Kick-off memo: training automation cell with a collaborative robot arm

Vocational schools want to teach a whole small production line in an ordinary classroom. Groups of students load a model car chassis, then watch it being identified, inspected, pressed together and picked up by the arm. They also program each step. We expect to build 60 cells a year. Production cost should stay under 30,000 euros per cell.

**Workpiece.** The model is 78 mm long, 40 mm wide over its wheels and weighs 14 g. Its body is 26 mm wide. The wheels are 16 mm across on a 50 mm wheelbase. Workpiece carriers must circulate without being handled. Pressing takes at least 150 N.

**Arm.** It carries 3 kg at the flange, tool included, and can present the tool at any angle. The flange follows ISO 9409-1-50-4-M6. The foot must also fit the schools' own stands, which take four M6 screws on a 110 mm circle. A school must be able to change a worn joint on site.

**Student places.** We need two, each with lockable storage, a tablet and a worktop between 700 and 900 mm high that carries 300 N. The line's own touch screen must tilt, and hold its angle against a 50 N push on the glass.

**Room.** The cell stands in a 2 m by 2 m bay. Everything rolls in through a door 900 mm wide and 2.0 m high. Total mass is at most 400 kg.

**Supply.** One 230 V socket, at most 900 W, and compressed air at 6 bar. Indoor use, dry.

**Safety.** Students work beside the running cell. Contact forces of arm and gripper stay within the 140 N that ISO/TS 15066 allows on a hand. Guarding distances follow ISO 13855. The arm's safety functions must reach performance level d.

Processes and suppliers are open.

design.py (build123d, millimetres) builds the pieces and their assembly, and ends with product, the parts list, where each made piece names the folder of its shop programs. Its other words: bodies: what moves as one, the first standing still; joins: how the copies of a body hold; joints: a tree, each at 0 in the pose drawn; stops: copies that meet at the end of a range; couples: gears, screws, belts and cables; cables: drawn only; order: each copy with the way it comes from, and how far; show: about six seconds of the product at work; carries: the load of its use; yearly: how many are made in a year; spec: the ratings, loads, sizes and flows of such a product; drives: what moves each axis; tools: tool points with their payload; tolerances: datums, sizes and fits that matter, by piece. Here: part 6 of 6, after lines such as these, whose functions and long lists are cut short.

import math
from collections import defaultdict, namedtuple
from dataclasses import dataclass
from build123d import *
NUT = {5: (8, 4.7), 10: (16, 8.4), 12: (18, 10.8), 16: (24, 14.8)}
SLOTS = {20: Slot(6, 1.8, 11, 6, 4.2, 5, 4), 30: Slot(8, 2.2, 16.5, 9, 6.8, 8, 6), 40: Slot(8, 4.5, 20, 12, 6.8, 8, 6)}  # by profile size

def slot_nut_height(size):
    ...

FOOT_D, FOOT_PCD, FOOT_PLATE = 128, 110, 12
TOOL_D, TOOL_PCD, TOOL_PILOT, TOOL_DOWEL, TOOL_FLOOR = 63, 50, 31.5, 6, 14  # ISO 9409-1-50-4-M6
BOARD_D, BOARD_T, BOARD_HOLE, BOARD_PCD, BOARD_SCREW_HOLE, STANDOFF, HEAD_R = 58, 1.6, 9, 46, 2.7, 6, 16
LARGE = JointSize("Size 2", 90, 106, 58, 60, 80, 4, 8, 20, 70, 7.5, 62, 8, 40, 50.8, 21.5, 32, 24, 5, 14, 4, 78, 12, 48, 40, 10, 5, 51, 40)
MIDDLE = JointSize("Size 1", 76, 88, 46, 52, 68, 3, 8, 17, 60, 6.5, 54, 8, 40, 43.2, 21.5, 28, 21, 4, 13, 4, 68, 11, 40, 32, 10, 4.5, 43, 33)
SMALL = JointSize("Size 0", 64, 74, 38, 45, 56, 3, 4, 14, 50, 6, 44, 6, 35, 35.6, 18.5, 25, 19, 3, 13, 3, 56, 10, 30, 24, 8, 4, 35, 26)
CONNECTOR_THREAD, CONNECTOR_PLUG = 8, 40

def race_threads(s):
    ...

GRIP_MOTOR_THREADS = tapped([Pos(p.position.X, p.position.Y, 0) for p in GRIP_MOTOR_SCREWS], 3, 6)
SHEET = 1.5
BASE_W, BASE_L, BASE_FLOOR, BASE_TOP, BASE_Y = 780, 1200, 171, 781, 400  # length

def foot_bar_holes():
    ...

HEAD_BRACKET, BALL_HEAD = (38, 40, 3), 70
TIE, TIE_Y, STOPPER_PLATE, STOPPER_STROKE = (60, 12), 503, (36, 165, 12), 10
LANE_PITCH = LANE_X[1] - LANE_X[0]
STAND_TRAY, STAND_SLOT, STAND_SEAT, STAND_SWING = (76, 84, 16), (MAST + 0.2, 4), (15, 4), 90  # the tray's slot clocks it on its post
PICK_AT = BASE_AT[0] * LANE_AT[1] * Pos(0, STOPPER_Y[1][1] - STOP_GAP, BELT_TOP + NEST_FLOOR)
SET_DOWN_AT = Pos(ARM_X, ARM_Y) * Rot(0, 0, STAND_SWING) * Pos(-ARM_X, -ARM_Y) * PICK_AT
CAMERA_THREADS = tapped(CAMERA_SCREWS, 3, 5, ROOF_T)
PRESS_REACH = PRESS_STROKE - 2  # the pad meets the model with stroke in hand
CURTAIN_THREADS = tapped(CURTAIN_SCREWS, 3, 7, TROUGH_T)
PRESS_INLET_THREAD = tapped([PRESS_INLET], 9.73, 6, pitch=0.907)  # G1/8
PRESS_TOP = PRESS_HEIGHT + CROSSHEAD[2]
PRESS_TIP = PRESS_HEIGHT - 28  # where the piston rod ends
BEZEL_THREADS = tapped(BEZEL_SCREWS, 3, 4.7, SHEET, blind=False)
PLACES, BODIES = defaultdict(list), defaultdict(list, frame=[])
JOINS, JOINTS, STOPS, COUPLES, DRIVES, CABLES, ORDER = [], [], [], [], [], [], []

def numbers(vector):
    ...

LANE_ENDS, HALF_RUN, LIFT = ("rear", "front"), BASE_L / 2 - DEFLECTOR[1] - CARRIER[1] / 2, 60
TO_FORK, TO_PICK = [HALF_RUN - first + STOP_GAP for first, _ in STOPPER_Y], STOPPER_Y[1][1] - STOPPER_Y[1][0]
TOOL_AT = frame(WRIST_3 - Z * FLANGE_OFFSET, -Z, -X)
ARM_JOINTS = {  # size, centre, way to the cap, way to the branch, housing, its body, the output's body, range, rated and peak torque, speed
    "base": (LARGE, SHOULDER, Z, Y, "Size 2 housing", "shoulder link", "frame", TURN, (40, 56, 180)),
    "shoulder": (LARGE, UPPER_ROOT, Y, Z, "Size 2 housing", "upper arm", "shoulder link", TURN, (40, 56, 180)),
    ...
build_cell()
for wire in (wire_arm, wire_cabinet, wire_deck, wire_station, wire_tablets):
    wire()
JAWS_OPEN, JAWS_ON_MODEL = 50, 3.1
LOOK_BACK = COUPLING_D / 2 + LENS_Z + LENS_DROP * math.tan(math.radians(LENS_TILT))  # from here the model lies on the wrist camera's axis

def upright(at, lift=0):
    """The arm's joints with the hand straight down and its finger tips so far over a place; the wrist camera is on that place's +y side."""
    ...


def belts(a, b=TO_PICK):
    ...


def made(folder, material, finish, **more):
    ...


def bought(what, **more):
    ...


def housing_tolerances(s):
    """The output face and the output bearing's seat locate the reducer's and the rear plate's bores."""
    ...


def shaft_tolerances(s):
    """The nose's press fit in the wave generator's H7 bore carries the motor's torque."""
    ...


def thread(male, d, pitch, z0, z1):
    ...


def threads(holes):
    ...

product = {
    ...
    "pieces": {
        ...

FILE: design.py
        "Base pan": made("base_pan", "steel DC01", "#676d70 paint"),
        "Base top": made("base_top", "steel DC01", "#676d70 paint"),
        "Base end": made("base_end", "steel DC01", "#676d70 paint"),
        "Base flank": made("base_flank", "steel DC01", "#676d70 paint"),
        "Foot bar": made("foot_bar", "mild steel S235", "#17171a paint", threads=threads(foot_bar_holes())),
        "Port cover": bought("oval membrane grommet 200 x 84", finish="black rubber", material="rubber EPDM", grams=55),
        "Edge guard": bought("oval rubber edge guard for a 110 x 28 hole", finish="black rubber", material="rubber EPDM", grams=3),
        "Earth stud": bought("STUD M5x12"),
        "Earth lug": bought("ring terminal M5 for 2.5 mm2", finish="nickel", material="copper", grams=1),
        "Earth nut": bought("serrated lock nut M5", finish="zinc steel", material="steel", grams=1.2, threads=thread(False, 5, 0.8, 0, NUT[5][1])),
        "Mains plug": bought("mains plug CEE 7/7, 230 V 16 A, with earth contact", finish="black plastic", material="PVC", grams=45),
        "Deck bush": bought("rubber grommet sleeve 25 x 28 x 34", finish="black rubber", material="rubber EPDM", grams=5),
        "Levelling foot": bought("levelling foot 80 with M16 spindle", finish="zinc steel", material="steel", grams=620,
                                 threads=thread(True, 16, 2, 22, BASE_FLOOR + 24)),
        "Cable gland": bought("cable gland M20 x 1.5", finish="black plastic", material="PA6", grams=9, threads=thread(True, 20, 1.5, 0, -10)),
        "Blanking plug": bought("blanking plug M20 x 1.5", finish="black plastic", material="PA6", grams=5, threads=thread(True, 20, 1.5, 0, -10)),
        "Gland nut": bought("lock nut M20 x 1.5", finish="black plastic", material="PA6", grams=2, threads=thread(False, 20, 1.5, 0, 5)),
        "Arm controller": bought("robot controller 230 V 600 W with 48 V 12 A supply, braking chopper and resistor, arm outlet fused 6.3 A, and safety inputs",
                                 finish="#b8bcbe paint", material="steel", grams=12000),
        "Teach pendant": bought("teach pendant 12 inch with emergency stop, 12 V 15 W", finish="#8d9296 plastic", material="PC", grams=1600),
        "Pendant stop": bought("teach pendant 12 inch with emergency stop, 12 V 15 W", finish="#c8281e plastic", material="PA6", grams=10),
        "Deck plank": made("deck_plank", "aluminium 6063-T6", "aluminium"),
        "Deck plank with port": made("deck_plank_with_port", "aluminium 6063-T6", "aluminium"),
        "Deck strap": made("deck_strap", "aluminium 6061-T6", "aluminium"),
        "Cabinet shell": made("cabinet_shell", "steel DC01", "#3c3b45 paint"),
        "Cabinet end": made("cabinet_end", "steel DC01", "#3c3b45 paint"),
        "Cabinet lid": made("cabinet_lid", "steel DC01", "#3c3b45 paint"),
        "Mounting plate": made("mounting_plate", "galvanised steel DX51D", "zinc steel"),
        "Equipment rail": bought("DIN rail 35 x 7.5", finish="zinc steel", material="steel", grams=170),
        "Breaker": bought("residual current circuit breaker with overcurrent trip, 230 V B 10 A 30 mA", finish="#dcdcd6 plastic", material="PC", grams=190),
        "Power supply": bought("DIN rail power supply 230 V to 24 V 10 A 240 W", finish="#9aa3a8 plastic", material="PC", grams=900),

        "PLC": bought("PLC 24 V with 14 inputs, 14 outputs, RFID ports and Ethernet", finish="#4a5560 plastic", material="PC", grams=420),
        "Safety relay": bought("two-channel safety relay 24 V with reset and feedback inputs, four contacts 6 A", finish="#e6c619 plastic", material="PC", grams=190),
        "Ethernet switch": bought("Ethernet switch 24 V, 5 ports", finish="#4a5560 plastic", material="PC", grams=170),
        "Terminal block": bought("two-level rail terminals 12 x 2.5 mm2 24 A with earth terminals", finish="#9a9a96 plastic", material="PC", grams=130),
        "Switched terminals": bought("rail terminals 4 x 2.5 mm2 24 A, bridged", finish="orange plastic", material="PC", grams=40),
        "Circuit protector": bought("electronic circuit breaker 24 V, four channels, each set from 1 to 4 A", finish="#9aa3a8 plastic", material="PC", grams=120),
        "Contactor": bought("contactor 24 V DC 12 A with mirror contact and coil diode, coil 24 V 3 W", finish="#dcdcd6 plastic", material="PC", grams=180),
        "Belt controller": bought("reversing DC motor controller 24 V 4 A", finish="#3f8a52 plastic", material="PC", grams=110),
        "Valve terminal": bought("valve terminal 24 V, seven 5/2 valves and a dump valve, 6 bar", finish="#8f9ba5 plastic", material="PC", grams=600),
        "Guard relay": bought("two-channel safety relay 24 V for a light curtain, with feedback input, 10 ms", finish="#e6c619 plastic", material="PC", grams=190),
        "Filter regulator": bought("filter regulator 6 bar with lockable venting shut-off valve, wall bracket and rear outlet", finish="#3a78c0 plastic", material="PC",
                                   grams=380),
        "Isolator plate": bought("rotary mains isolator 230 V 16 A, 2-pole, 22 mm hole", finish="#e0b414 plastic", material="PA6", grams=14,
                                 threads=thread(True, 22, 1, 0, -14)),
        "Isolator knob": bought("rotary mains isolator 230 V 16 A, 2-pole, 22 mm hole", finish="#c8281e plastic", material="PA6", grams=16),
        "Isolator body": bought("contact block of the rotary mains isolator 230 V 16 A, 2-pole", finish="#8a8a88 plastic", material="PA6", grams=95,
                                threads=thread(False, 22, 1, -SHEET, -15)),
        "Pedestal column": made("pedestal_column", "aluminium 6063-T6", "aluminium"),
        "Pedestal foot": made("pedestal_foot", "aluminium 6061-T6", "aluminium"),
        "Pedestal top": made("pedestal_top", "aluminium 6061-T6", "aluminium"),
        "Arm connector": bought("keyed circular connector M20, 6 poles, 48 V 10 A", finish="nickel", material="brass", grams=45,
                                threads=thread(True, 20, 1.5, 0, -CONNECTOR_THREAD)),
        "Mast": made("mast", "aluminium 6063-T6", "aluminium"),
        "Mast foot": made("mast_foot", "aluminium 6061-T6", "aluminium"),
        "Profile cap": bought("end cap for profile 40", finish="black plastic", material="PA6", grams=6),
        "Head bracket": made("head_bracket", "aluminium 5052-H32", "aluminium"),
        "Ball head": bought("camera ball head with M6 and 1/4-20 studs", finish="black paint", material="aluminium", grams=110,
                            threads=thread(True, 6, 1, 0, -12) + thread(True, 6.35, 1.27, BALL_HEAD, BALL_HEAD + 5)),
        "Mast camera": bought("USB depth camera 5 V 3.5 W", finish="#34363a plastic", material="aluminium", grams=75, threads=thread(False, 6.35, 1.27, 0, 6)),
        "Trough": made("trough", "mild steel S235", "#7d8987 paint"),
        "Console": made("console", "steel DC01", "#7d8987 paint"),
        "Chassis cover": made("chassis_cover", "steel DC01", "#7d8987 paint"),
        "Chassis front": made("chassis_front", "steel DC01", "#7d8987 paint"),
        "Chassis rear": made("chassis_rear", "steel DC01", "#7d8987 paint"),
        "Emergency stop": bought("emergency stop button 40 mm, 22 mm hole", finish="#c8281e plastic", material="PA6", grams=35, threads=thread(True, 22, 1, 0, -14)),
        "Stop contacts": bought("contact block for the emergency stop, 2 NC, 24 V 6 A", finish="black plastic", material="PA6", grams=30,
                                threads=thread(False, 22, 1, -SHEET, -15)),
        "Reset button": bought("push button for the reset, 22 mm hole", finish="#2f74b8 plastic", material="PA6", grams=15, threads=thread(True, 22, 1, 0, -14)),
        "Reset contacts": bought("contact block for the reset button, 1 NO, 24 V 6 A", finish="black plastic", material="PA6", grams=25,
                                 threads=thread(False, 22, 1, -SHEET, -15)),
        "Lane bridge": made("lane_bridge", "aluminium 6061-T6", "aluminium"),
        "Deflector": made("deflector", "aluminium 6061-T6", "aluminium"),
        "Wear strip": made("wear_strip", "stainless steel 304", "stainless steel"),
        "Lane rail": made("lane_rail", "aluminium 6063-T6", "aluminium"),
        "Inner lane rail": made("inner_lane_rail", "aluminium 6063-T6", "aluminium"),
        "Slide block": made("slide_block", "aluminium 6061-T6", "aluminium"),
        "Transfer fork": made("transfer_fork", "mild steel S235", "blackened steel"),
        "Transfer cylinder": bought("guided rodless air cylinder 8 x 160, 6 bar, with throttles and end switches", finish="aluminium", material="aluminium", grams=270),
        "Transfer carriage": bought("guided rodless air cylinder 8 x 160, 6 bar, with throttles and end switches", finish="aluminium", material="aluminium", grams=45),
        "Set-down post": made("set_down_post", "aluminium 6063-T6", "aluminium"),
        "Set-down tray": made("set_down_tray", "acetal (POM)", "black plastic"),
        "Motor head": made("motor_head", "aluminium 6061-T6", "aluminium"),
        "Right head": made("right_head", "aluminium 6061-T6", "aluminium"),
        "Left head": made("left_head", "aluminium 6061-T6", "aluminium"),
        "Drive drum": made("drive_drum", "aluminium 6061-T6", "aluminium"),
        "Idle drum": made("idle_drum", "aluminium 6061-T6", "aluminium"),
        "Lane tie": made("lane_tie", "aluminium 6061-T6", "aluminium"),
        "Stopper plate": made("stopper_plate", "aluminium 6061-T6", "aluminium"),
        "Carrier": made("carrier", "acetal (POM)", "black plastic"),
        "Drum bearing outer ring": bought("BEARING 6801"),
        "Drum bearing inner ring": bought("BEARING 6801"),
        "Tube bearing outer ring": bought("sealed ball bearing 6700-2RS, 10 x 15 x 4", finish="steel", material="bearing steel", grams=1),
        "Tube bearing inner ring": bought("sealed ball bearing 6700-2RS, 10 x 15 x 4", finish="steel", material="bearing steel", grams=1),
        "Rotor bearing outer ring": bought("sealed ball bearing 6802-2RS, 15 x 24 x 5", finish="steel", material="bearing steel", grams=4),
        "Rotor bearing inner ring": bought("sealed ball bearing 6802-2RS, 15 x 24 x 5", finish="steel", material="bearing steel", grams=3),
        "Wave spring": bought("wave spring washer for a 24 mm bearing, 2.8 free, 30 N at 1.5", finish="steel", material="spring steel", grams=0.3, flexible=True),
        "Belt": bought("elastic flat conveyor belt 10 x 1.5, welded endless", finish="#2a2d2c rubber", material="TPU", grams=42),
        "Belt motor": bought("conveyor gear motor with worm, 24 V 0.6 A, 60 rpm, 1 N m, with encoder", finish="zinc steel", material="zinc", grams=390),
        "Belt motor shaft": bought("conveyor gear motor with worm, 24 V 0.6 A, 60 rpm, 1 N m, with encoder", finish="steel", material="steel", grams=19),
        "End sensor": bought("optical diffuse sensor M8 x 1, 24 V", finish="nickel", material="brass", grams=14, threads=thread(True, 8, 1, 1, TIE[1])),
        "Tag reader": bought("RFID reader M18 x 1, 13.56 MHz, 24 V", finish="nickel", material="brass", grams=45, threads=thread(True, 18, 1, 1, TIE[1])),
        "Carrier tag": bought("RFID disc tag 20 mm with screw hole", finish="#3a78c0 plastic", material="PA6", grams=1),
        "Stopper cylinder": bought("screw-in air cylinder 16 x 10, 6 bar, spring return", finish="nickel", material="brass", grams=60,
                                   threads=thread(True, 16, 1.5, 1, TIE[1])),
        "Stopper pin": bought("screw-in air cylinder 16 x 10, 6 bar, spring return", finish="steel", material="stainless steel", grams=16),
        "Tower roof": made("tower_roof", "aluminium 6061-T6", "black anodised"),
        "Tower leg": made("tower_leg", "aluminium 6063-T6", "aluminium"),
        "Tower front": made("tower_front", "acrylic", "#141417 plastic"),
        "Tower side": made("tower_side", "acrylic", "#141417 plastic"),
        "Result lamp": bought("LED dome lamp 24 V 1 W, M20", finish="#ff4038 plastic", material="PC", grams=45, threads=thread(True, 20, 1.5, 0, -14)),
        "Inspection camera": bought("smart camera with lens and its own image processor, 24 V 5 W, Ethernet", finish="black paint", material="aluminium", grams=150,
                                    threads=threads(CAMERA_THREADS)),
        "Ring light": bought("LED ring light 24 V 4 W with lens clamp", finish="black paint", material="aluminium", grams=130),
        "Crosshead": made("crosshead", "aluminium 6061-T6", "aluminium"),
        "Press upright": made("press_upright", "aluminium 6063-T6", "aluminium"),
        "Press guide": made("press_guide", "acetal (POM)", "black plastic"),
        "Press guard": made("press_guard", "acrylic", "clear"),
        "Guard hood": made("guard_hood", "acrylic", "clear"),
        "Hood post": made("hood_post", "aluminium 6061-T6", "aluminium"),
        "Light curtain sender": bought("safety light curtain sender, type 4, 14 mm resolution, 12 ms, 24 V 3 W", finish="black paint", material="aluminium",
                                       grams=80, threads=threads(CURTAIN_THREADS)),
        "Light curtain receiver": bought("safety light curtain receiver, type 4, 14 mm resolution, 12 ms, 24 V 3 W", finish="black paint", material="aluminium",
                                         grams=80, threads=threads(CURTAIN_THREADS)),
        "Press safety valve": bought("two-channel monitored venting valve 3/2, G1/8 banjo, 6 bar, 24 V 2 W", finish="aluminium", material="aluminium", grams=80,
                                     threads=thread(True, PRESS_INLET_THREAD[0].tap, PRESS_INLET_THREAD[0].pitch, 0, -5)),
        "Guard washer": bought("large washer ISO 7093 M6", finish="zinc steel", material="steel", grams=2.8),
        "Press ram": made("press_ram", "stainless steel 304", "stainless steel"),
        "Press pad": made("press_pad", "acetal (POM)", "white plastic"),
        "Press cylinder": bought("round air cylinder 20 x 80, 6 bar, with end switches", finish="stainless steel", material="stainless steel", grams=190,
                                 threads=thread(True, 22, 1.5, 0, 18) + threads(PRESS_INLET_THREAD)),
        "Press piston": bought("round air cylinder 20 x 80, 6 bar, with end switches", finish="steel", material="stainless steel", grams=60,
                               threads=thread(True, 8, 1.25, PRESS_TOP - PRESS_TIP - 12, PRESS_TOP - PRESS_TIP)),
        "Front rail": made("front_rail", "aluminium 6063-T6", "aluminium"),
        "Panel post": made("panel_post", "aluminium 6063-T6", "aluminium"),
        "Backing bar": made("backing_bar", "aluminium 6061-T6", "aluminium"),
        "Cross profile": made("cross_profile", "aluminium 6063-T6", "aluminium"),
        "Panel housing": made("panel_housing", "steel DC01", "#b4b6ae paint"),
        "Panel lid": made("panel_lid", "steel DC01", "#b4b6ae paint"),
        "Panel corner": made("panel_corner", "PA12", "#2f74b8 plastic"),
        "Panel bracket": made("panel_bracket", "aluminium 6061-T6", "aluminium"),
        "Friction washer": bought("fibre friction washer 6.4 x 30 x 1", finish="black plastic", material="PA6", grams=1),
        "Disc spring": bought("disc spring DIN 2093 A 12.5 x 6.2 x 0.7, 1 free", finish="blackened steel", material="spring steel", grams=0.5, flexible=True),
        "Touch panel": bought("7 inch touch panel 24 V 12 W", finish="#7d8184 paint", material="aluminium", grams=1200, threads=threads(BEZEL_THREADS)),
        "Touch screen": bought("7 inch touch panel 24 V 12 W", finish="#dfe6cf plastic", material="glass", grams=55),
        "Arm foot": made("arm_foot", "aluminium 6061-T6", "aluminium"),
        "Size 0 long housing": made("size_0_long_housing", "aluminium A356", "#77787a paint"),
        "Elbow bend": made("elbow_bend", "aluminium A356", "#77787a paint"),
        "Upper arm tube": made("upper_arm_tube", "aluminium 6061-T6", "aluminium"),
        "Forearm tube": made("forearm_tube", "aluminium 6061-T6", "aluminium"),
        "Tool flange": made("tool_flange", "aluminium 6061-T6", "aluminium"),
        "Size 2 housing": made("size_2_housing", "aluminium A356", "#77787a paint"),
        "Size 2 output flange": made("size_2_output_flange", "aluminium 7075-T6", "black anodised"),
        "Size 2 stator carrier": made("size_2_stator_carrier", "aluminium 6061-T6", "aluminium"),
        "Size 2 rotor shaft": made("size_2_rotor_shaft", "aluminium 7075-T6", "aluminium"),
        "Size 2 rear plate": made("size_2_rear_plate", "aluminium 6061-T6", "aluminium"),
        "Size 2 cable tube": made("size_2_cable_tube", "stainless steel 304", "stainless steel"),
        "Size 2 collar": made("size_2_collar", "aluminium 6061-T6", "aluminium"),
        "Size 2 cap": made("size_2_cap", "PA12", "#86b8dc plastic"),
        "Size 2 band": made("size_2_band", "rubber EPDM", "black rubber"),
        "Size 2 circular spline": bought("strain wave reducer size 20 with hollow wave generator, 100 to 1, 40 N m", finish="grey steel", material="cast iron",
                                         grams=130),
        "Size 2 flexspline": bought("strain wave reducer size 20 with hollow wave generator, 100 to 1, 40 N m", finish="bright steel", material="alloy steel", grams=37),
        "Size 2 wave generator": bought("strain wave reducer size 20 with hollow wave generator, 100 to 1, 40 N m", finish="bright steel", material="bearing steel",
                                        grams=84),
        "Size 2 output bearing outer ring": bought("sealed crossed roller bearing, bolted, with two pilots, 78 x 12", finish="steel", material="bearing steel", grams=250),
        "Size 2 output bearing inner ring": bought("sealed crossed roller bearing, bolted, with two pilots, 78 x 12", finish="steel", material="bearing steel", grams=130,
                                                   threads=threads(race_threads(LARGE))),
        "Size 2 stator": bought("frameless torque motor 70 x 10, bore 40, 0.75 N m, 48 V", finish="copper", material="laminated steel and copper", grams=165),
        "Size 2 rotor": bought("frameless torque motor 70 x 10, bore 40, 0.75 N m, 48 V", finish="nickel", material="steel ring with neodymium magnets", grams=70),
        "Size 2 cap seal": bought("ORING 87.2x1.5"),
        "Size 1 housing": made("size_1_housing", "aluminium A356", "#77787a paint"),
        "Size 1 output flange": made("size_1_output_flange", "aluminium 7075-T6", "black anodised"),
        "Size 1 stator carrier": made("size_1_stator_carrier", "aluminium 6061-T6", "aluminium"),
        "Size 1 rotor shaft": made("size_1_rotor_shaft", "aluminium 7075-T6", "aluminium"),
        "Size 1 rear plate": made("size_1_rear_plate", "aluminium 6061-T6", "aluminium"),
        "Size 1 cable tube": made("size_1_cable_tube", "stainless steel 304", "stainless steel"),
        "Size 1 collar": made("size_1_collar", "aluminium 6061-T6", "aluminium"),
        "Size 1 cap": made("size_1_cap", "PA12", "#86b8dc plastic"),
        "Size 1 band": made("size_1_band", "rubber EPDM", "black rubber"),
        "Size 1 circular spline": bought("strain wave reducer size 17 with hollow wave generator, 100 to 1, 24 N m", finish="grey steel", material="cast iron", grams=75),
        "Size 1 flexspline": bought("strain wave reducer size 17 with hollow wave generator, 100 to 1, 24 N m", finish="bright steel", material="alloy steel", grams=29),
        "Size 1 wave generator": bought("strain wave reducer size 17 with hollow wave generator, 100 to 1, 24 N m", finish="bright steel", material="bearing steel",
                                        grams=45),
        "Size 1 output bearing outer ring": bought("sealed crossed roller bearing, bolted, with two pilots, 68 x 11", finish="steel", material="bearing steel", grams=190),
        "Size 1 output bearing inner ring": bought("sealed crossed roller bearing, bolted, with two pilots, 68 x 11", finish="steel", material="bearing steel", grams=80,
                                                   threads=threads(race_threads(MIDDLE))),
        "Size 1 stator": bought("frameless torque motor 60 x 10, bore 33, 0.5 N m, 48 V", finish="copper", material="laminated steel and copper", grams=125),
        "Size 1 rotor": bought("frameless torque motor 60 x 10, bore 33, 0.5 N m, 48 V", finish="nickel", material="steel ring with neodymium magnets", grams=52),
        "Size 1 cap seal": bought("ORING 73.2x1.5"),
        "Size 0 housing": made("size_0_housing", "aluminium A356", "#77787a paint"),
        "Size 0 output flange": made("size_0_output_flange", "aluminium 7075-T6", "black anodised"),
        "Size 0 stator carrier": made("size_0_stator_carrier", "aluminium 6061-T6", "aluminium"),
        "Size 0 rotor shaft": made("size_0_rotor_shaft", "aluminium 7075-T6", "aluminium"),
        "Size 0 rear plate": made("size_0_rear_plate", "aluminium 6061-T6", "aluminium"),
        "Size 0 cable tube": made("size_0_cable_tube", "stainless steel 304", "stainless steel"),
        "Size 0 collar": made("size_0_collar", "aluminium 6061-T6", "aluminium"),
        "Size 0 cap": made("size_0_cap", "PA12", "#86b8dc plastic"),
        "Size 0 band": made("size_0_band", "rubber EPDM", "black rubber"),
        "Size 0 circular spline": bought("strain wave reducer size 14 with hollow wave generator, 100 to 1, 7.8 N m", finish="grey steel", material="cast iron",
                                         grams=45),
        "Size 0 flexspline": bought("strain wave reducer size 14 with hollow wave generator, 100 to 1, 7.8 N m", finish="bright steel", material="alloy steel", grams=21),
        "Size 0 wave generator": bought("strain wave reducer size 14 with hollow wave generator, 100 to 1, 7.8 N m", finish="bright steel", material="bearing steel",
                                        grams=27),
        "Size 0 output bearing outer ring": bought("sealed crossed roller bearing, bolted, with two pilots, 56 x 10", finish="steel", material="bearing steel", grams=120),
        "Size 0 output bearing inner ring": bought("sealed crossed roller bearing, bolted, with two pilots, 56 x 10", finish="steel", material="bearing steel", grams=35,
                                                   threads=threads(race_threads(SMALL))),
        "Size 0 stator": bought("frameless torque motor 50 x 8, bore 26, 0.25 N m, 48 V", finish="copper", material="laminated steel and copper", grams=83),
        "Size 0 rotor": bought("frameless torque motor 50 x 8, bore 26, 0.25 N m, 48 V", finish="nickel", material="steel ring with neodymium magnets", grams=33),
        "Size 0 cap seal": bought("ORING 61.2x1.5"),
        "Size 2 brake friction ring": bought("tolerance ring 17 x 18 of 0.2 strip, the brake's slip clutch, 1.2 N m", finish="steel", material="spring steel",
                                             grams=0.18),
        "Size 1 brake friction ring": bought("tolerance ring 17 x 18 of 0.15 strip, the brake's slip clutch, 0.7 N m", finish="steel", material="spring steel",
                                             grams=0.14),
        "Size 0 brake friction ring": bought("tolerance ring 17 x 18 of 0.1 strip, the brake's slip clutch, 0.3 N m", finish="steel", material="spring steel",
                                             grams=0.09),
        "Star wheel collar": made("star_wheel_collar", "aluminium 6061-T6", "aluminium"),
        "Bearing retainer": made("bearing_retainer", "stainless steel 304", "stainless steel"),
        "Bearing spacer": made("bearing_spacer", "aluminium 6061-T6", "aluminium"),
        "Brake star wheel": made("brake_star_wheel", "stainless steel 304", "stainless steel"),
        "Brake solenoid": bought("brake solenoid 48 V 2 W with spring-loaded pin, stroke 3", finish="nickel", material="steel", grams=7),
        "Brake pin": bought("brake solenoid 48 V 2 W with spring-loaded pin, stroke 3", finish="steel", material="steel", grams=1),
        "Motor encoder ring": bought("magnetic encoder ring 20 with push-on hub 14, incremental", finish="#3a3430 plastic", material="steel", grams=2),
        "Output encoder ring": bought("magnetic encoder ring 20 with hub 9 for bonding, absolute 18 bit", finish="#3a3430 plastic", material="steel", grams=3.5),
        "Encoder head": bought("two-track magnetic encoder read head 3.3 V, SPI", finish="black plastic", material="PBT", grams=2),
        "Board standoff": bought("hexagon standoff M2.5 x 6, male and female", finish="brass", material="brass", grams=0.9,
                                 threads=thread(True, 2.5, 0.45, 0, -6) + thread(False, 2.5, 0.45, STANDOFF, 1)),
        "Long cable bush": bought("rubber grommet sleeve 3.4 x 4.3 x 8", finish="black rubber", material="rubber EPDM", grams=0.06),
        "Short cable bush": bought("rubber grommet sleeve 6 x 8 x 3.5", finish="black rubber", material="rubber EPDM", grams=0.1),
        "Small grommet": bought("rubber grommet for a 10 mm hole", finish="black rubber", material="rubber EPDM", grams=0.4),
        "Large grommet": bought("rubber grommet for a 16 mm hole", finish="black rubber", material="rubber EPDM", grams=0.7),
        "Trough grommet": bought("rubber grommet for a 16 mm hole in 3 mm sheet", finish="black rubber", material="rubber EPDM", grams=0.8),
        "Drive board": made("drive_board", "FR4", "green"),
        "Slip ring case": bought("capsule slip ring, 6 ways, 48 V 2 A", finish="black plastic", material="PBT", grams=1),
        "Slip ring stem": bought("capsule slip ring, 6 ways, 48 V 2 A", finish="black plastic", material="PBT", grams=1),
        "Slip ring sleeve": bought("rubber sleeve 6.5 x 8 x 10", finish="black rubber", material="rubber EPDM", grams=0.2),
        "Bus socket": bought("keyed wire-to-wire connector, 4 poles, 48 V 8 A", finish="black plastic", material="PA6", grams=1.2),
        "Bus plug": bought("keyed wire-to-wire connector, 4 poles, 48 V 8 A", finish="black plastic", material="PA6", grams=0.8),
        "Tool converter": bought("DC converter 48 V to 24 V 1.5 A, short-circuit proof", finish="black plastic", material="PBT", grams=30),
        "Gripper lead bush": bought("rubber grommet sleeve 3.2 x 5 x 6.5", finish="black rubber", material="rubber EPDM", grams=0.1),
        "Tool plug": bought("M8 eight-pole tool socket with angled plug, 24 V 1.5 A", finish="black plastic", material="PA6", grams=16,
                            threads=thread(True, 8, 1, 0, -6)),
        "Dowel 6x12": bought("ISO2338 6x12"),
        "Dowel 5x12": bought("ISO2338 5x12"),
        "Dowel 2x6": bought("ISO2338 2x6"),
        "Dowel 2x12": bought("ISO2338 2x12"),
        "Gripper coupling": made("gripper_coupling", "aluminium 6061-T6", "black anodised"),
        "Gripper body": made("gripper_body", "aluminium 6061-T6", "black anodised"),
        "Guide plate": made("guide_plate", "aluminium 6061-T6", "black anodised"),
        "Rack cover": made("rack_cover", "PA12", "black plastic"),
        "Gripper pinion": made("gripper_pinion", "steel C45", "blackened steel"),
        "Gripper rack": made("gripper_rack", "brass C360", "brass"),
        "Gripper jaw": made("gripper_jaw", "aluminium 6061-T6", "aluminium"),
        "Gripper finger": made("gripper_finger", "aluminium 6061-T6", "black anodised"),
        "Finger pad": made("finger_pad", "rubber NBR", "black rubber"),
        "Gripper motor": bought("planetary gear motor 32 mm, 24 V 80 rpm 3.4 N m, with encoder, brake and driver", finish="nickel", material="steel", grams=280,
                                threads=threads(GRIP_MOTOR_THREADS)),
        "Gripper motor shaft": bought("planetary gear motor 32 mm, 24 V 80 rpm 3.4 N m, with encoder, brake and driver", finish="steel", material="steel", grams=7),
        "Wrist camera": bought("wrist camera with two lamps and its own image processor, 24 V 3 W, RS-485", finish="#26262a plastic", material="PC", grams=30),
        "Nut M5": bought("ISO4032 M5"),
        "Nut M10": bought("ISO4032 M10"),
        "Nut M12": bought("ISO4032 M12"),
        "Nut M16": bought("ISO4032 M16"),
        "Washer M6": bought("ISO7089 M6"),
        "Clinch nut M6": bought("CLINCH M6"),
        "Slot nut 20": bought("slot nut for profile 20, M4", finish="zinc steel", material="steel", grams=2,
                              threads=thread(False, 4, 0.7, SLOTS[20].lip - 0.6, -slot_nut_height(20))),
        "Slot nut 30": bought("slot nut for profile 30, M6", finish="zinc steel", material="steel", grams=7,
                              threads=thread(False, 6, 1, SLOTS[30].lip - 0.6, -slot_nut_height(30))),
        "Slot nut 40": bought("slot nut for profile 40, M6", finish="zinc steel", material="steel", grams=10,
                              threads=thread(False, 6, 1, SLOTS[40].lip - 0.6, -slot_nut_height(40))),
        "Button screw M2.5x6 with thread lock": bought("ISO7380 M2.5x6"),
        "Button screw M3x6 with thread lock": bought("ISO7380 M3x6"),
        "Button screw M3x8 with nylon patch": bought("ISO7380 M3x8"),
        "Button screw M4x8": bought("ISO7380 M4x8"),
        "Button screw M4x16 with thread lock": bought("ISO7380 M4x16"),
        "Button screw M5x16": bought("ISO7380 M5x16"),
        "Button screw M6x10": bought("ISO7380 M6x10"),
        "Button screw M6x10 with thread lock": bought("ISO7380 M6x10"),
        "Button screw M6x12": bought("ISO7380 M6x12"),
        "Button screw M6x16": bought("ISO7380 M6x16"),
        "Button screw M6x16 with thread lock": bought("ISO7380 M6x16"),
        "Button screw M6x45": bought("ISO7380 M6x45"),
        "Button screw M8x20": bought("ISO7380 M8x20"),
        "Cap screw M2.5x8 with thread lock": bought("ISO4762 M2.5x8"),
        "Cap screw M2.5x12 with thread lock": bought("ISO4762 M2.5x12"),
        "Cap screw M3x8": bought("ISO4762 M3x8"),
        "Cap screw M3x10 with thread lock": bought("ISO4762 M3x10"),
        "Cap screw M3x35 with thread lock": bought("ISO4762 M3x35"),
        "Cap screw M3x40 with thread lock": bought("ISO4762 M3x40"),
        "Cap screw M4x10": bought("ISO4762 M4x10"),
        "Cap screw M4x12 with thread lock": bought("ISO4762 M4x12"),
        "Cap screw M4x30": bought("ISO4762 M4x30"),
        "Cap screw M4x40": bought("ISO4762 M4x40"),
        "Cap screw M5x12": bought("ISO4762 M5x12"),
        "Cap screw M5x12 with thread lock": bought("ISO4762 M5x12"),
        "Cap screw M5x16": bought("ISO4762 M5x16"),
        "Cap screw M5x25": bought("ISO4762 M5x25"),
        "Cap screw M6x12": bought("ISO4762 M6x12"),
        "Cap screw M6x16": bought("ISO4762 M6x16"),
        "Cap screw M6x16 with thread lock": bought("ISO4762 M6x16"),
        "Cap screw M6x20": bought("ISO4762 M6x20"),
        "Cap screw M6x20 with thread lock": bought("ISO4762 M6x20"),
        "Cap screw M8x25": bought("ISO4762 M8x25"),
        "Cap screw M8x45": bought("ISO4762 M8x45"),
        "Cap screw M8x55": bought("ISO4762 M8x55"),
        "Countersunk screw M3x8 with thread lock": bought("ISO10642 M3x8"),
        "Countersunk screw M3x10 with thread lock": bought("ISO10642 M3x10"),
        "Countersunk screw M3x10": bought("ISO10642 M3x10"),
        "Countersunk screw M3x30 with thread lock": bought("ISO10642 M3x30"),
        "Countersunk screw M4x10 with thread lock": bought("ISO10642 M4x10"),
        "Countersunk screw M6x20 with thread lock": bought("ISO10642 M6x20"),
        "Countersunk screw M8x30": bought("ISO10642 M8x30"),
        "Set screw M4x10 with thread lock": bought("ISO4026 M4x10"),
        "Tapping screw 4.2x9.5": bought("TAPPING 4.2x9.5"),
        "Tapping screw 4.2x13": bought("TAPPING 4.2x13"),
        "Tapping screw 4.2x19": bought("TAPPING 4.2x19"),
        "Tapping screw 4.2x25": bought("TAPPING 4.2x25"),
        "Tapping screw 4.8x13": bought("TAPPING 4.8x13"),
    },
    "bodies": dict(BODIES),
    "joins": JOINS,
    "joints": JOINTS,
    "stops": STOPS,
    "couples": COUPLES,
    "drives": DRIVES,
    # 3 kg is the arm's rating at its flange, and the gripper's 1 kg counts in it; in the fingers, 180 mm further out, the limit is 1.5 kg
    "tools": [{"on": "Tool flange-1", "at": numbers(TOOL_AT.position), "payload_kg": 3}],
    # Rails
    #   230 V 10 A  mains plug > gland > isolator > breaker > power supply and arm controller
    #   earth       mains cord > earth terminals > power supply, studs of cabinet and lid, arm controller > its base's stud, and by the link cable's core the station's stud
    #   48 V 6 A    arm controller, fused 6.3 A > arm connector > bus cores of 0.6 mm2, with the RS-485 pair, from drive board to drive board by a plug in each coupling
    #               what the motors feed back goes to the controller's braking chopper, set to 51 V, below the boards' suppressor diodes
    #   24 V 10 A   power supply > the cabinet's circuit protector, which gives three branches:
    #     2 A       safety relay, Ethernet switch and PLC of the cabinet, by red wires
    #     4 A       cabinet terminals > grey link cable > station terminals > the station's circuit protector > PLC 2 A, switch 1 A, touch panel 1 A, network hub 2 A
    #     4 A       both contactors in series > orange link cable > switched terminals > belt controllers, valve terminal and guard relay, by orange wires
    #   0 V         power supply > terminal blocks > each unit, by blue wires
    #   24 V 1.5 A  last drive board > slip ring > tool converter > tool plug
    #   network     cabinet switch > cabinet PLC, arm controller and station switch > station PLC, inspection camera and touch panel, by the green cables
    #   5 V 4 A     network hub > tablets; arm controller > mast camera
    #   6 bar       hose > shut-off valve and filter regulator on the rear end > valve terminal, whose dump valve vents the station without 24 V
    # Loads and inputs
    #   six joint motors (6 A peak), brake solenoids and twelve encoder heads: each by a keyed plug on the joint's drive board
    #   gripper motor with its own driver and brake: tool plug, by the black lead; the wrist camera hangs on it, and sends only the place of the part that it finds
    #   two belt motors (0.6 A) and their encoders: belt controllers, by the grey cables through the trough; the station PLC sets controllers and valves by the grey leads under the rail
    #   four stoppers, two transfers and the press: valve terminal, by the blue hoses
    #   four end sensors, four tag readers, the end switches of press and transfers, the inspection camera's supply and trigger, ring light and result lamp: station PLC, by the black cables
    #   teach pendant with its stop button: arm controller, by the black cable
    # Stop circuit, two channels throughout
    #   two buttons on the console and one by the touch panel > station terminals > yellow link cable > safety relay; the cabinet's button and the reset > safety relay
    #   safety relay > both contactors, which cut belts and air and report back by their mirror contacts
    #   safety relay <> arm controller, by the grey cable: it cuts the 48 V and drops the brakes, and its own contacts put the pendant's button into the loop
    #   light curtain > guard relay > both coils of the press's safety valve, which reports back, by the yellow cables
    #   in each joint: controller and monitor, each with its own read head, current inputs and brake switch; the one stops the gates, the other cuts their supply
    "cables": CABLES,
    "order": ORDER,
    "show": [
        {"move": {"tower stopper": STOPPER_STROKE, "press stopper": STOPPER_STROKE, "press": PRESS_REACH, "base": -70, "shoulder": -10, "elbow": -15, "wrist 2": 35,
                  "gripper": JAWS_OPEN}, "seconds": 0.8},
        {"move": {"tower stopper": 0, "press stopper": 0, "pick stopper": STOPPER_STROKE, "press": 0, "base": -110}, "seconds": 0.6},
        {"move": {**belts(TO_PICK), **upright(PICK_AT * Pos(-LOOK_BACK, 0, 0) * Rot(0, 0, -90), LIFT)}, "seconds": 2.4, "steady": True},
        {"move": {**belts(310), **upright(PICK_AT, LIFT)}, "seconds": 0.8, "steady": True},
        {"move": {**belts(360), **upright(PICK_AT)}, "seconds": 0.55, "steady": True},
        {"move": {**belts(390), "gripper": JAWS_ON_MODEL}, "seconds": 0.35, "steady": True},
        {"move": {**belts(415), **upright(PICK_AT, LIFT / 2), "model.slide": LIFT / 2}, "seconds": 0.3, "steady": True},
        {"move": {**belts(440), **upright(PICK_AT, LIFT), "model.slide": LIFT}, "seconds": 0.3, "steady": True},
        {"move": {**belts(585), **upright(SET_DOWN_AT, LIFT), "model.turn": STAND_SWING}, "seconds": 1.5, "steady": True},
        {"move": {**belts(610), **upright(SET_DOWN_AT, LIFT / 2), "model.slide": LIFT / 2}, "seconds": 0.3, "steady": True},
        {"move": {**belts(635), **upright(SET_DOWN_AT), "model.slide": 0}, "seconds": 0.3, "steady": True},
        {"move": {**belts(665), "gripper": JAWS_OPEN}, "seconds": 0.35, "steady": True},
        {"move": {**belts(TO_FORK[0]), **upright(SET_DOWN_AT, LIFT)}, "seconds": 0.65, "steady": True},
        {"move": {"rear transfer": LANE_PITCH, **dict.fromkeys(ARM_JOINTS, 0), "gripper": 0}, "seconds": 1.3},
    ],
    "carries": [{"on": [f"{hand} worktop-1"], "newtons": 300} for hand in ("Left", "Right")],
    "tolerances": {
        **{housing: housing_tolerances(s) for s, _, _, _, housing, *_ in ARM_JOINTS.values()},
        **{f"{s.name} rotor shaft": shaft_tolerances(s) for s in (LARGE, MIDDLE, SMALL)},
    },
    "spec": {
        "grams": 365000,
        "volts": 230,
        "watts": 900,
        "mates": [["Tool flange-1", f"PCD {TOOL_PCD}"], ["Arm foot-1", f"PCD {FOOT_PCD}"]],
    },
}
